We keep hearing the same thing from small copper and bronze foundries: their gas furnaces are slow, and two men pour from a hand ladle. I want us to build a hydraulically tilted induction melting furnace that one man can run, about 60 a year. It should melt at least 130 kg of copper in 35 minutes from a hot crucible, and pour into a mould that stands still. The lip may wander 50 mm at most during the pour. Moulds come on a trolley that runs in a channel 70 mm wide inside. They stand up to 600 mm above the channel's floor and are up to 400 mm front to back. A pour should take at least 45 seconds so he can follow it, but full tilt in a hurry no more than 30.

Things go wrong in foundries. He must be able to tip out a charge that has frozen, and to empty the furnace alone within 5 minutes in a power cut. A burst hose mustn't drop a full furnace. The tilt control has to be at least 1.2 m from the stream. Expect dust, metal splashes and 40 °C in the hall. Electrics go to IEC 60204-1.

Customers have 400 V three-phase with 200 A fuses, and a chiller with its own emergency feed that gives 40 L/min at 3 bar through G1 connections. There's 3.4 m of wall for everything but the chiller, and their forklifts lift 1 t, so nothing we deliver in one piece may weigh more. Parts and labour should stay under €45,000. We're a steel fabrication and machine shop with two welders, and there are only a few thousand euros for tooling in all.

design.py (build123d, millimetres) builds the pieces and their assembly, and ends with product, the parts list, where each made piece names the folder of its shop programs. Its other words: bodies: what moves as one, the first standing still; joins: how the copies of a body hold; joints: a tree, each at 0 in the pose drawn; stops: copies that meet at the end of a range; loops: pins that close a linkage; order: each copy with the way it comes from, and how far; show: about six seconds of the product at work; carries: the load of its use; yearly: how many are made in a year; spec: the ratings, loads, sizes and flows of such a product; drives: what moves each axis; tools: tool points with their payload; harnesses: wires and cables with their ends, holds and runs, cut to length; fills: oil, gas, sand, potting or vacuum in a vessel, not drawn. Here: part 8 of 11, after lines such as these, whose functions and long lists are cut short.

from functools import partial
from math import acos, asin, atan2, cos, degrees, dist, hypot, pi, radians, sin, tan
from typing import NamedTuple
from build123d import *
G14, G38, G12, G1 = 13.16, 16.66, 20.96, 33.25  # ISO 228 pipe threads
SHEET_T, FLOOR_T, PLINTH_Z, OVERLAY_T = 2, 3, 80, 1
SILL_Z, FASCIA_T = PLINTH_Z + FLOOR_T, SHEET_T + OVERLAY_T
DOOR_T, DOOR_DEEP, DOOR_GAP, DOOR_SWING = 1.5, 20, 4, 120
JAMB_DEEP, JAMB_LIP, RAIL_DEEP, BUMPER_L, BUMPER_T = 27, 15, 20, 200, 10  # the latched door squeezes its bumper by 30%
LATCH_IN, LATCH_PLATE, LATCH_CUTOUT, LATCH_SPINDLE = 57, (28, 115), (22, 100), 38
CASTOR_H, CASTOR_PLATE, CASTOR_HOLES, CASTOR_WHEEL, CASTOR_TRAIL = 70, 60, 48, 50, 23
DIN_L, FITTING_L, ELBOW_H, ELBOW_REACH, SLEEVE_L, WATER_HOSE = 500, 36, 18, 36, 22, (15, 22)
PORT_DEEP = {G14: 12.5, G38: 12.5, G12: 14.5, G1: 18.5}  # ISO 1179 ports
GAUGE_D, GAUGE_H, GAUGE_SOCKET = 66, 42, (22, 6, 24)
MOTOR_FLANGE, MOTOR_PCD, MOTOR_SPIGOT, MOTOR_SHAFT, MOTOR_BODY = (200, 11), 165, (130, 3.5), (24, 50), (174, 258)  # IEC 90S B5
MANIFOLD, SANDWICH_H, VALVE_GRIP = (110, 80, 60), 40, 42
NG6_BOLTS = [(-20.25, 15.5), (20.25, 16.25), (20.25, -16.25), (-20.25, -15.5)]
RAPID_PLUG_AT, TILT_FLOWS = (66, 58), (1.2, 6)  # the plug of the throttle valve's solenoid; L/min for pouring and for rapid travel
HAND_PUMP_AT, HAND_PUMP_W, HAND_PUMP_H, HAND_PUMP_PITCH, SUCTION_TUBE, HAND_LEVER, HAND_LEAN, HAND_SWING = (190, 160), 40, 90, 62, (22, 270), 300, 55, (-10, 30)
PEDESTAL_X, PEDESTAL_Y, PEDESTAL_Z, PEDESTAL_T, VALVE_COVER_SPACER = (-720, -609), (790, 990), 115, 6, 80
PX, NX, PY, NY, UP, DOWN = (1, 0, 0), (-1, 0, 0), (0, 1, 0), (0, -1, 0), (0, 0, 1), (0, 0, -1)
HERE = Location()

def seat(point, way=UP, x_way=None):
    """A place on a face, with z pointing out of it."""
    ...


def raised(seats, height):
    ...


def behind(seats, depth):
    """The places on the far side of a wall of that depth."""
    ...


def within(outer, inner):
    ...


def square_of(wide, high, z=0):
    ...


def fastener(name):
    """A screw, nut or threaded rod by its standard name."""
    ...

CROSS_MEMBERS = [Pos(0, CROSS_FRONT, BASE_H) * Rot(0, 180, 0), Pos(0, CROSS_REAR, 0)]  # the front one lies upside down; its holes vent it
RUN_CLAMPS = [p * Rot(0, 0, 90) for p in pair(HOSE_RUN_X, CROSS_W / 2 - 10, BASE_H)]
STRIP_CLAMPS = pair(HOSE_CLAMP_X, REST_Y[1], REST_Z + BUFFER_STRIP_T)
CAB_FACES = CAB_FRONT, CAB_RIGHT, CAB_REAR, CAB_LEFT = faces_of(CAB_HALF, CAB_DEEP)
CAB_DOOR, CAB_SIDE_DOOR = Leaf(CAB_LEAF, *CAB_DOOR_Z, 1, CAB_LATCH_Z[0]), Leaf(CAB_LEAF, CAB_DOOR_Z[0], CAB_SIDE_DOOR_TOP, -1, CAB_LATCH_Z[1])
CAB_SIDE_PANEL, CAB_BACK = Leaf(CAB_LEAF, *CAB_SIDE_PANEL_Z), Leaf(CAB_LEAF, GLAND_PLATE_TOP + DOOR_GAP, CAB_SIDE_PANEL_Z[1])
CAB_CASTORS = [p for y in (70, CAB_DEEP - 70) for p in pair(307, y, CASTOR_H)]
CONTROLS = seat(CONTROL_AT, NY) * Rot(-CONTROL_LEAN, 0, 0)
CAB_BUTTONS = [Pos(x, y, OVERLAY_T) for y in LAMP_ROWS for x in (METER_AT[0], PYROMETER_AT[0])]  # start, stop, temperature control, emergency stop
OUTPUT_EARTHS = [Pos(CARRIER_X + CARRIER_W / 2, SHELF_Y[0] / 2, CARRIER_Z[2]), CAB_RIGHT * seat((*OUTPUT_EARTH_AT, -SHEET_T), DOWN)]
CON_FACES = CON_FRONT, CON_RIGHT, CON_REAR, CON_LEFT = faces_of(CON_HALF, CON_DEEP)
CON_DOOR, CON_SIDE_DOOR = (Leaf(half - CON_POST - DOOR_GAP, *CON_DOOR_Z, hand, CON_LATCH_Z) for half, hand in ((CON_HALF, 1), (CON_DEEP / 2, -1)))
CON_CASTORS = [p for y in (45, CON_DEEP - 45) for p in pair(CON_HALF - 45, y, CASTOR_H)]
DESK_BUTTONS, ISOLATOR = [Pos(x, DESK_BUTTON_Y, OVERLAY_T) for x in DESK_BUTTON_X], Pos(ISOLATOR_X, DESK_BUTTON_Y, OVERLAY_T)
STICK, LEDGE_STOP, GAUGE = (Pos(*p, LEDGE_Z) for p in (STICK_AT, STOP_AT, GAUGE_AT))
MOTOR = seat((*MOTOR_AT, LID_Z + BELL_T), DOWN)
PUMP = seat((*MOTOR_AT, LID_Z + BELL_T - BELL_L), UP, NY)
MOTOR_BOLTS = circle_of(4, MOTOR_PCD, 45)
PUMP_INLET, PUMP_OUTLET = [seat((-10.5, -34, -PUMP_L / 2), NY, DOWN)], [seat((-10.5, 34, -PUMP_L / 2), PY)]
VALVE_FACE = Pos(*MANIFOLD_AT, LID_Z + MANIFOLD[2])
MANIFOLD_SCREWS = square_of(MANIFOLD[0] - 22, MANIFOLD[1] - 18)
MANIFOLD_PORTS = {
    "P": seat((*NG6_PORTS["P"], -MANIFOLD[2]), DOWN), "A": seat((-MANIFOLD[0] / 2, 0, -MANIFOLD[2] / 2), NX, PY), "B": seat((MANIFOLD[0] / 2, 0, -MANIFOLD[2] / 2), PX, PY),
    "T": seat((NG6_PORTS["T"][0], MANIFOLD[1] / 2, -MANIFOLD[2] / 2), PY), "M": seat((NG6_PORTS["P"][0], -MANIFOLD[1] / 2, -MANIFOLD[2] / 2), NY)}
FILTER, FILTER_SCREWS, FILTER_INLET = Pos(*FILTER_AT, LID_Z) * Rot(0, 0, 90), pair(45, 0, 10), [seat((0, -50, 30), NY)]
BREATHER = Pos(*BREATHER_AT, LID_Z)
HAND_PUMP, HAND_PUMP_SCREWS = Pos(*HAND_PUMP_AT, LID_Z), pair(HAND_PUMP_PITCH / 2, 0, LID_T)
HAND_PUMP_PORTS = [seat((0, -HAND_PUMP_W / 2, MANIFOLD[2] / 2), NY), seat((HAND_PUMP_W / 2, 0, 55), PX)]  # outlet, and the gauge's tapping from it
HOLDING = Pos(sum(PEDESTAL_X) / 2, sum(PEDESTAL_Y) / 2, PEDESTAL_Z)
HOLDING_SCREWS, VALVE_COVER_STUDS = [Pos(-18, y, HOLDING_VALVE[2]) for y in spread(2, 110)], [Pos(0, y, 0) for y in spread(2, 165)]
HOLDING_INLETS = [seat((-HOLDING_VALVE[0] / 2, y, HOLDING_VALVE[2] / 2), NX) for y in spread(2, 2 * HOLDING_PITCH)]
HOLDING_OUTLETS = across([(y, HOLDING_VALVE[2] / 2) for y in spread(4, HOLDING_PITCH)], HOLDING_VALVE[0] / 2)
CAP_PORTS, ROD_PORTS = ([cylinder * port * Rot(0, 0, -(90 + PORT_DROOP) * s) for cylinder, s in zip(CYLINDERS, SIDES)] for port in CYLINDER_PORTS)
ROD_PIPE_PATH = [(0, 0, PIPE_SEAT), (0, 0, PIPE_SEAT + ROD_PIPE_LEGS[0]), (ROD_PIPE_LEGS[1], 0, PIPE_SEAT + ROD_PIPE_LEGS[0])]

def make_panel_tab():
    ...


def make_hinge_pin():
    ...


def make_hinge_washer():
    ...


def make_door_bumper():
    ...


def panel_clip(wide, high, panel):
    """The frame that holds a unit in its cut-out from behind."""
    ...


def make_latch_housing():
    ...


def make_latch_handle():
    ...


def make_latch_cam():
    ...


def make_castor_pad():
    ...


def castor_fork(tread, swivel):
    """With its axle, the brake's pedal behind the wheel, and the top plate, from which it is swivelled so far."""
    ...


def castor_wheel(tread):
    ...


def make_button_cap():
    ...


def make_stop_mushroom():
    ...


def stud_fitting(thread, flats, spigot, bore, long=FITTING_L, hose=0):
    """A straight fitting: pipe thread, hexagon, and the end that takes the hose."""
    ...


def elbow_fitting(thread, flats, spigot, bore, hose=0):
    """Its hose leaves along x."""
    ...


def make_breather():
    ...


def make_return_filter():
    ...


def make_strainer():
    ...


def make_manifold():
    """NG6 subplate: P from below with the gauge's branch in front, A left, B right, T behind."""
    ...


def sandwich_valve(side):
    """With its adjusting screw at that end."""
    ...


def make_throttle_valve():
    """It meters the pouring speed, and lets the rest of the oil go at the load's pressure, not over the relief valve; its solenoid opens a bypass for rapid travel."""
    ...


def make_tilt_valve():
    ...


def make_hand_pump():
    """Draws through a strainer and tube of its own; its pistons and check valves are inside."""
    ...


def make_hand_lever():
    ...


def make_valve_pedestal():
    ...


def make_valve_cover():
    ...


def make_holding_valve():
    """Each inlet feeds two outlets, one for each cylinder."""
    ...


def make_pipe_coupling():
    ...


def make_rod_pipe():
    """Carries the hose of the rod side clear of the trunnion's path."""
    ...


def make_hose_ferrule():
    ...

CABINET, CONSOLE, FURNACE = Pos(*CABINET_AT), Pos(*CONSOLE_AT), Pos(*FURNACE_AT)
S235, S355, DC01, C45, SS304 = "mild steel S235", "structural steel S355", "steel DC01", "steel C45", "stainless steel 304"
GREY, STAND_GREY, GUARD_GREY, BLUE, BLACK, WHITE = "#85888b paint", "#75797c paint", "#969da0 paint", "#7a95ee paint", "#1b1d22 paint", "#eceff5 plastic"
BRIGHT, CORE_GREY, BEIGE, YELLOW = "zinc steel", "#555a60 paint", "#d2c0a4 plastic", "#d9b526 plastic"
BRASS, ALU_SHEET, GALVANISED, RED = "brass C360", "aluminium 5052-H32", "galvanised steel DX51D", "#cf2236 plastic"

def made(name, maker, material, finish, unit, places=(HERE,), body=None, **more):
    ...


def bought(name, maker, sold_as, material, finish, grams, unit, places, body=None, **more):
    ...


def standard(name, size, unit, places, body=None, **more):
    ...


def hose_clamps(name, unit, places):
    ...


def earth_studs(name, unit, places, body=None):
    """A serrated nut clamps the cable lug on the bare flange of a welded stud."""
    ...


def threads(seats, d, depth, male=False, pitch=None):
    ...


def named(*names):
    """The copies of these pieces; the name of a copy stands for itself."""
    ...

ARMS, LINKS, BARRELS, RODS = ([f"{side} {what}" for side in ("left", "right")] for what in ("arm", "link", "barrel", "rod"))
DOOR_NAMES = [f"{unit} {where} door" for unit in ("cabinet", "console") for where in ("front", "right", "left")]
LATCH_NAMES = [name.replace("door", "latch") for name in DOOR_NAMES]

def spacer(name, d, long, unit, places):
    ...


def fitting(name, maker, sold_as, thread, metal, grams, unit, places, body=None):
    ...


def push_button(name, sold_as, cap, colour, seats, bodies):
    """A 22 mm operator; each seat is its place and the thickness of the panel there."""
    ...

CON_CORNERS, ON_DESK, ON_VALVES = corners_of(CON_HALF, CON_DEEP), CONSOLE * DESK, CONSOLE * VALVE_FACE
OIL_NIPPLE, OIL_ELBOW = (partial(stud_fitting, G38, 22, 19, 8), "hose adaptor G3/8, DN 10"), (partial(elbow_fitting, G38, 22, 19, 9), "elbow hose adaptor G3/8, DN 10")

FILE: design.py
standard("Motor bolt", "ISO4017 M10x35", CONSOLE * MOTOR, behind(MOTOR_BOLTS, MOTOR_FLANGE[1]))
bought("Suction elbow", partial(elbow_fitting, G38, 22, G38, 11), "elbow G3/8, both ends male", "zinc steel", BRIGHT, 90, CONSOLE * PUMP, PUMP_INLET,
       threads=threads([HERE, seat((ELBOW_REACH, 0, ELBOW_H), PX)], G38, PORT_DEEP[G38] - 1, True))
bought("Strainer", make_strainer, "suction strainer G3/8, 125 micron", "zinc steel", BRIGHT, 110, CONSOLE * PUMP, within(PUMP_INLET, [seat((ELBOW_REACH, 0, ELBOW_H), PX)]), threads=threads([HERE], G38, 10))
fitting("Pump check valve", OIL_NIPPLE[0], "screw-in check valve G3/8 with hose adaptor DN 10, opens at 0.5 bar", G38, BRIGHT, 80, CONSOLE * PUMP, PUMP_OUTLET)
made("Manifold", make_manifold, C45, "blackened steel", ON_VALVES, threads=threads([MANIFOLD_PORTS[p] for p in "PATB"], G38, PORT_DEEP[G38]))
standard("Manifold screw", "ISO4762 M8x70", ON_VALVES, MANIFOLD_SCREWS)
fitting("Manifold nipple", *OIL_NIPPLE, G38, BRIGHT, 70, ON_VALVES, [MANIFOLD_PORTS[p] for p in "PT"])
fitting("Manifold elbow", *OIL_ELBOW, G38, BRIGHT, 110, ON_VALVES, [MANIFOLD_PORTS[p] for p in "AB"])
fitting("Gauge line nipple", partial(stud_fitting, G14, 19, 10, 3), "test hose adaptor G1/4, DN 3", G14, BRIGHT, 35, CONSOLE,
        [VALVE_FACE * MANIFOLD_PORTS["M"], *behind([GAUGE], GAUGE_SOCKET[2]), *within([HAND_PUMP], HAND_PUMP_PORTS)])
LEVER_PUMP = "tank-top hand pump, double acting, 20 cm3 a double stroke, 160 bar, with check valves and G1/4 ports"
bought("Hand pump", make_hand_pump, LEVER_PUMP, "steel", BRIGHT, 1350, CONSOLE, [HAND_PUMP], threads=threads(HAND_PUMP_PORTS, G14, PORT_DEEP[G14]))
bought("Hand pump lever", make_hand_lever, LEVER_PUMP, "steel", "#cf2236 paint", 620, CONSOLE, [HAND_PUMP * Pos(0, 0, HAND_PUMP_H) * Rot(0, -HAND_LEAN, 0)], "hand pump")
standard("Hand pump screw", "ISO4017 M8x20", CONSOLE * HAND_PUMP, HAND_PUMP_SCREWS)
bought("Relief valve", partial(sandwich_valve, 1), "sandwich valve NG6, relief P to T, set to 80 bar", "steel", "blackened steel", 1200, ON_VALVES, [HERE])
bought("Throttle valve", make_throttle_valve, f"two-speed sandwich valve NG6: three-way flow regulator in P, set to {TILT_FLOWS[0]} L/min, surplus to T, with solenoid bypass, normally shut, 24 V 18 W",
       "steel", "blackened steel", 1550, ON_VALVES, [Pos(0, 0, SANDWICH_H)])
bought("Tilt valve", make_tilt_valve, "directional valve NG6, 4/3 open centre, 24 V 30 W, with latching manual override", "cast iron", "#2c4f8f paint", 1950, ON_VALVES, [Pos(0, 0, 2 * SANDWICH_H)])
bought("Valve screw", partial(fastener, "ISO4762 M5x130"), "valve stack screw M5 x 130, 12.9", "steel", "blackened steel", 21, ON_VALVES, [Pos(*p, 2 * SANDWICH_H + VALVE_GRIP) for p in NG6_BOLTS],
       threads=threads([Pos(0, 0, -108)], 5, 22, True))
bought("Return filter", make_return_filter, "tank-top return filter 30 L/min, G3/8, 10 micron", "aluminium and pa6", "aluminium", 480, CONSOLE, [FILTER], threads=threads(FILTER_INLET, G38, PORT_DEEP[G38]))
standard("Filter screw", "ISO4762 M6x30", CONSOLE * FILTER, FILTER_SCREWS)
fitting("Filter nipple", *OIL_NIPPLE, G38, BRIGHT, 70, CONSOLE * FILTER, FILTER_INLET)
fitting("Breather", make_breather, "filler breather cap G1", G1, BRIGHT, 120, CONSOLE, [BREATHER])

# ---------------------------------------------------------------- door hardware, castors and buttons of both enclosures
DOORS = [(unit * face, leaf) for unit, (front, right, _, left), leaves in ((CABINET, CAB_FACES, (CAB_DOOR, CAB_SIDE_DOOR)), (CONSOLE, CON_FACES, (CON_DOOR, CON_SIDE_DOOR)))
         for face, leaf in ((front, leaves[0]), (right, leaves[1]), (left, leaves[1]))]
DOOR_LEAVES = named("Cabinet door", "Cabinet side door", "Console door", "Console right door", "Console left door")
HINGES, LOCKS, SPINDLES = [face * p for face, leaf in DOORS for p in leaf.pivots()], [face * leaf.lock() for face, leaf in DOORS], [face * leaf.spindle() for face, leaf in DOORS]
CAB_TABS, CON_TABS = within([CAB_RIGHT], CAB_SIDE_PANEL.screws()) + within([CAB_REAR], CAB_BACK.screws(3)) + within([CAB_LEFT], CAB_SIDE_PANEL.screws()), within([CON_REAR], CON_DOOR.screws())
DOOR_LOCK = "cabinet lock with swing handle 28 x 115 and cam"
earth_studs("Floor bond", HERE, [face * leaf.bonds()[0] for face, leaf in DOORS])
earth_studs("Door bond", HERE, [face * leaf.bonds()[1] for face, leaf in DOORS], DOOR_NAMES)
earth_studs("Output earth", CABINET, OUTPUT_EARTHS)
standard("Hinge nut", "ISO4032 M5", HERE, behind(HINGES, SHEET_T))
bought("Hinge pin", make_hinge_pin, "shoulder screw 6 x 6, M5, ISO 7379", "steel", "blackened steel", 5, HERE, HINGES, threads=threads([HERE], 5, 9.5, True))
bought("Hinge washer", make_hinge_washer, "nylon spacer 6.2 x 12 x 4", "pa66", "black plastic", 0.4, HERE, HINGES[::2])
bought("Door bumper", make_door_bumper, f"self-adhesive door bumper {BUMPER_L} x 8 x {BUMPER_T}", "EPDM foam", "black rubber", 3, HERE,
       [face * Pos(leaf.hand * (leaf.half - 3), leaf.latch + LATCH_SPINDLE, -JAMB_DEEP) for face, leaf in DOORS])
bought("Latch housing", make_latch_housing, DOOR_LOCK, "zinc alloy", "#e6e8ec paint", 125, HERE, LOCKS, DOOR_NAMES)
bought("Latch clip", partial(panel_clip, *LATCH_CUTOUT, DOOR_T), DOOR_LOCK, "zinc steel", BRIGHT, 25, HERE, LOCKS, DOOR_NAMES)
bought("Latch handle", make_latch_handle, DOOR_LOCK, "zinc alloy", "#dcdce4 paint", 55, HERE, SPINDLES, LATCH_NAMES)
bought("Latch cam", make_latch_cam, DOOR_LOCK, "zinc steel", BRIGHT, 30, HERE, [p * Rot(0, 0, 90 - 90 * leaf.hand) for p, (_, leaf) in zip(SPINDLES, DOORS)], LATCH_NAMES)
made("Cabinet tab", make_panel_tab, S235, GREY, CABINET, CAB_TABS, folder="panel_tab")
made("Console tab", make_panel_tab, S235, GREY, CONSOLE, CON_TABS, folder="panel_tab")
standard("Cabinet panel screw", "ISO7380 M5x10", CABINET, CAB_TABS, finish="stainless steel")
standard("Console panel screw", "ISO7380 M5x10", CONSOLE, CON_TABS, finish="stainless steel")


def castors(unit, places, swivel, tread, load, finish):
    sold_as, forks = f"swivel castor with brake, top plate 60 x 60, 50 x {tread} nylon, {load} kg", within(places, [Rot(0, 0, swivel)])
    bought(unit + " castor fork", partial(castor_fork, tread, swivel), sold_as, "steel", finish, 200 + 2 * tread, HERE, forks)
    bought(unit + " castor wheel", partial(castor_wheel, tread), sold_as, "pa6", "black plastic", 2 * tread, HERE, forks)


CASTORS = within([CABINET], CAB_CASTORS) + within([CONSOLE], CON_CASTORS)
made("Castor pad", make_castor_pad, S235, GREY, HERE, CASTORS)
castors("Cabinet", CASTORS[:4], 90, 36, 150, BLACK)
castors("Console", CASTORS[4:], 35, 22, 80, BRIGHT)
standard("Castor screw", "ISO7380 M6x10", HERE, within(CASTORS, behind(square_of(CASTOR_HOLES, CASTOR_HOLES), 2)))
CAB_SEATS, DESK_SEATS = ([(unit * p, FASCIA_T) for p in places] for unit, places in ((CABINET * CONTROLS, CAB_BUTTONS), (ON_DESK, DESK_BUTTONS)))
push_button("Start button", "push button 22 mm, green, lit 24 V, 1 NO", make_button_cap, "#12a877 plastic", [CAB_SEATS[0], DESK_SEATS[0]], ["heat on", "pump on"])
push_button("Stop button", "push button 22 mm, red, lit 24 V, 1 NC", make_button_cap, "#a01c2c plastic", [CAB_SEATS[1], DESK_SEATS[1]], ["heat off", "pump off"])
push_button("Hold button", "push button 22 mm, amber, lit 24 V, latching", make_button_cap, "#d98218 plastic", [CAB_SEATS[2]], "hold temperature")
push_button("Emergency stop", "emergency stop, low 40 mm mushroom for a 22 mm hole, latching, 3 NC", make_stop_mushroom, RED, [CAB_SEATS[3], (CONSOLE * LEDGE_STOP, SHEET_T)], ["cabinet stop", "console stop"])

# ---------------------------------------------------------------- oil lines on the stand
made("Valve pedestal", make_valve_pedestal, S235, "#4a4c56 paint", FURNACE)
bought("Holding valve", make_holding_valve, "double overcentre valve G3/8 for two cylinders, set to 100 bar", "steel", BRIGHT, 2800, FURNACE, [HOLDING],
       threads=threads(HOLDING_INLETS + HOLDING_OUTLETS, G38, PORT_DEEP[G38]))
standard("Holding valve screw", "ISO4762 M6x60", FURNACE * HOLDING, HOLDING_SCREWS)
fitting("Holding valve nipple", *OIL_NIPPLE, G38, BRIGHT, 70, FURNACE * HOLDING, HOLDING_INLETS + HOLDING_OUTLETS)
spacer("Valve cover spacer", 6, VALVE_COVER_SPACER, FURNACE * HOLDING, VALVE_COVER_STUDS)
made("Valve cover", make_valve_cover, DC01, "#4a4c56 paint", FURNACE)
standard("Valve cover screw", "ISO7380 M6x10", FURNACE * HOLDING, raised(VALVE_COVER_STUDS, VALVE_COVER_SPACER + SHEET_T))
fitting("Cylinder elbow", OIL_ELBOW[0], "elbow hose adaptor G3/8, DN 10, with hose burst valve", G38, BRIGHT, 130, FURNACE, CAP_PORTS, BARRELS)
fitting("Pipe coupling", make_pipe_coupling, "cutting ring stud coupling 10 L, G3/8, ISO 8434-1", G38, BRIGHT, 60, FURNACE, ROD_PORTS, BARRELS)
made("Rod pipe", make_rod_pipe, S235, BRIGHT, FURNACE, ROD_PORTS, BARRELS)
bought("Hose ferrule", make_hose_ferrule, "crimped hose end DN 10 with cutting ring for 10 L tube", BRIGHT, BRIGHT, 38, FURNACE, within(ROD_PORTS, [seat(ROD_PIPE_PATH[-1], PX)]), BARRELS)
hose_clamps("Stand hose clamp", FURNACE, STRIP_CLAMPS + within(CROSS_MEMBERS[1:], RUN_CLAMPS))


# ================================================================ joins, joints and order of assembly
def joined(first, second, how):
    """Joins the copies of two pieces in order; those of the shorter list are shared evenly."""
    a, b = (named(n) if isinstance(n, str) else named(*n) for n in (first, second))
    count = max(len(a), len(b))
    return [[a[k * len(a) // count], b[k * len(b) // count], how] for k in range(count)]


def welded(first, *others):
    return [j for other in others for j in joined(first, other, "weld")]


def clinched(*sheets):
    return [j for sheet in sheets for j in joined(sheet + " nut", sheet, "press")]


def welded_all(first, *others):
    return [[a, b, "weld"] for a in named(first) for b in named(*others)]


def nth(names, *numbers):
    return ", ".join(f"{name}-{k}" for name in names.split(", ") for k in numbers)
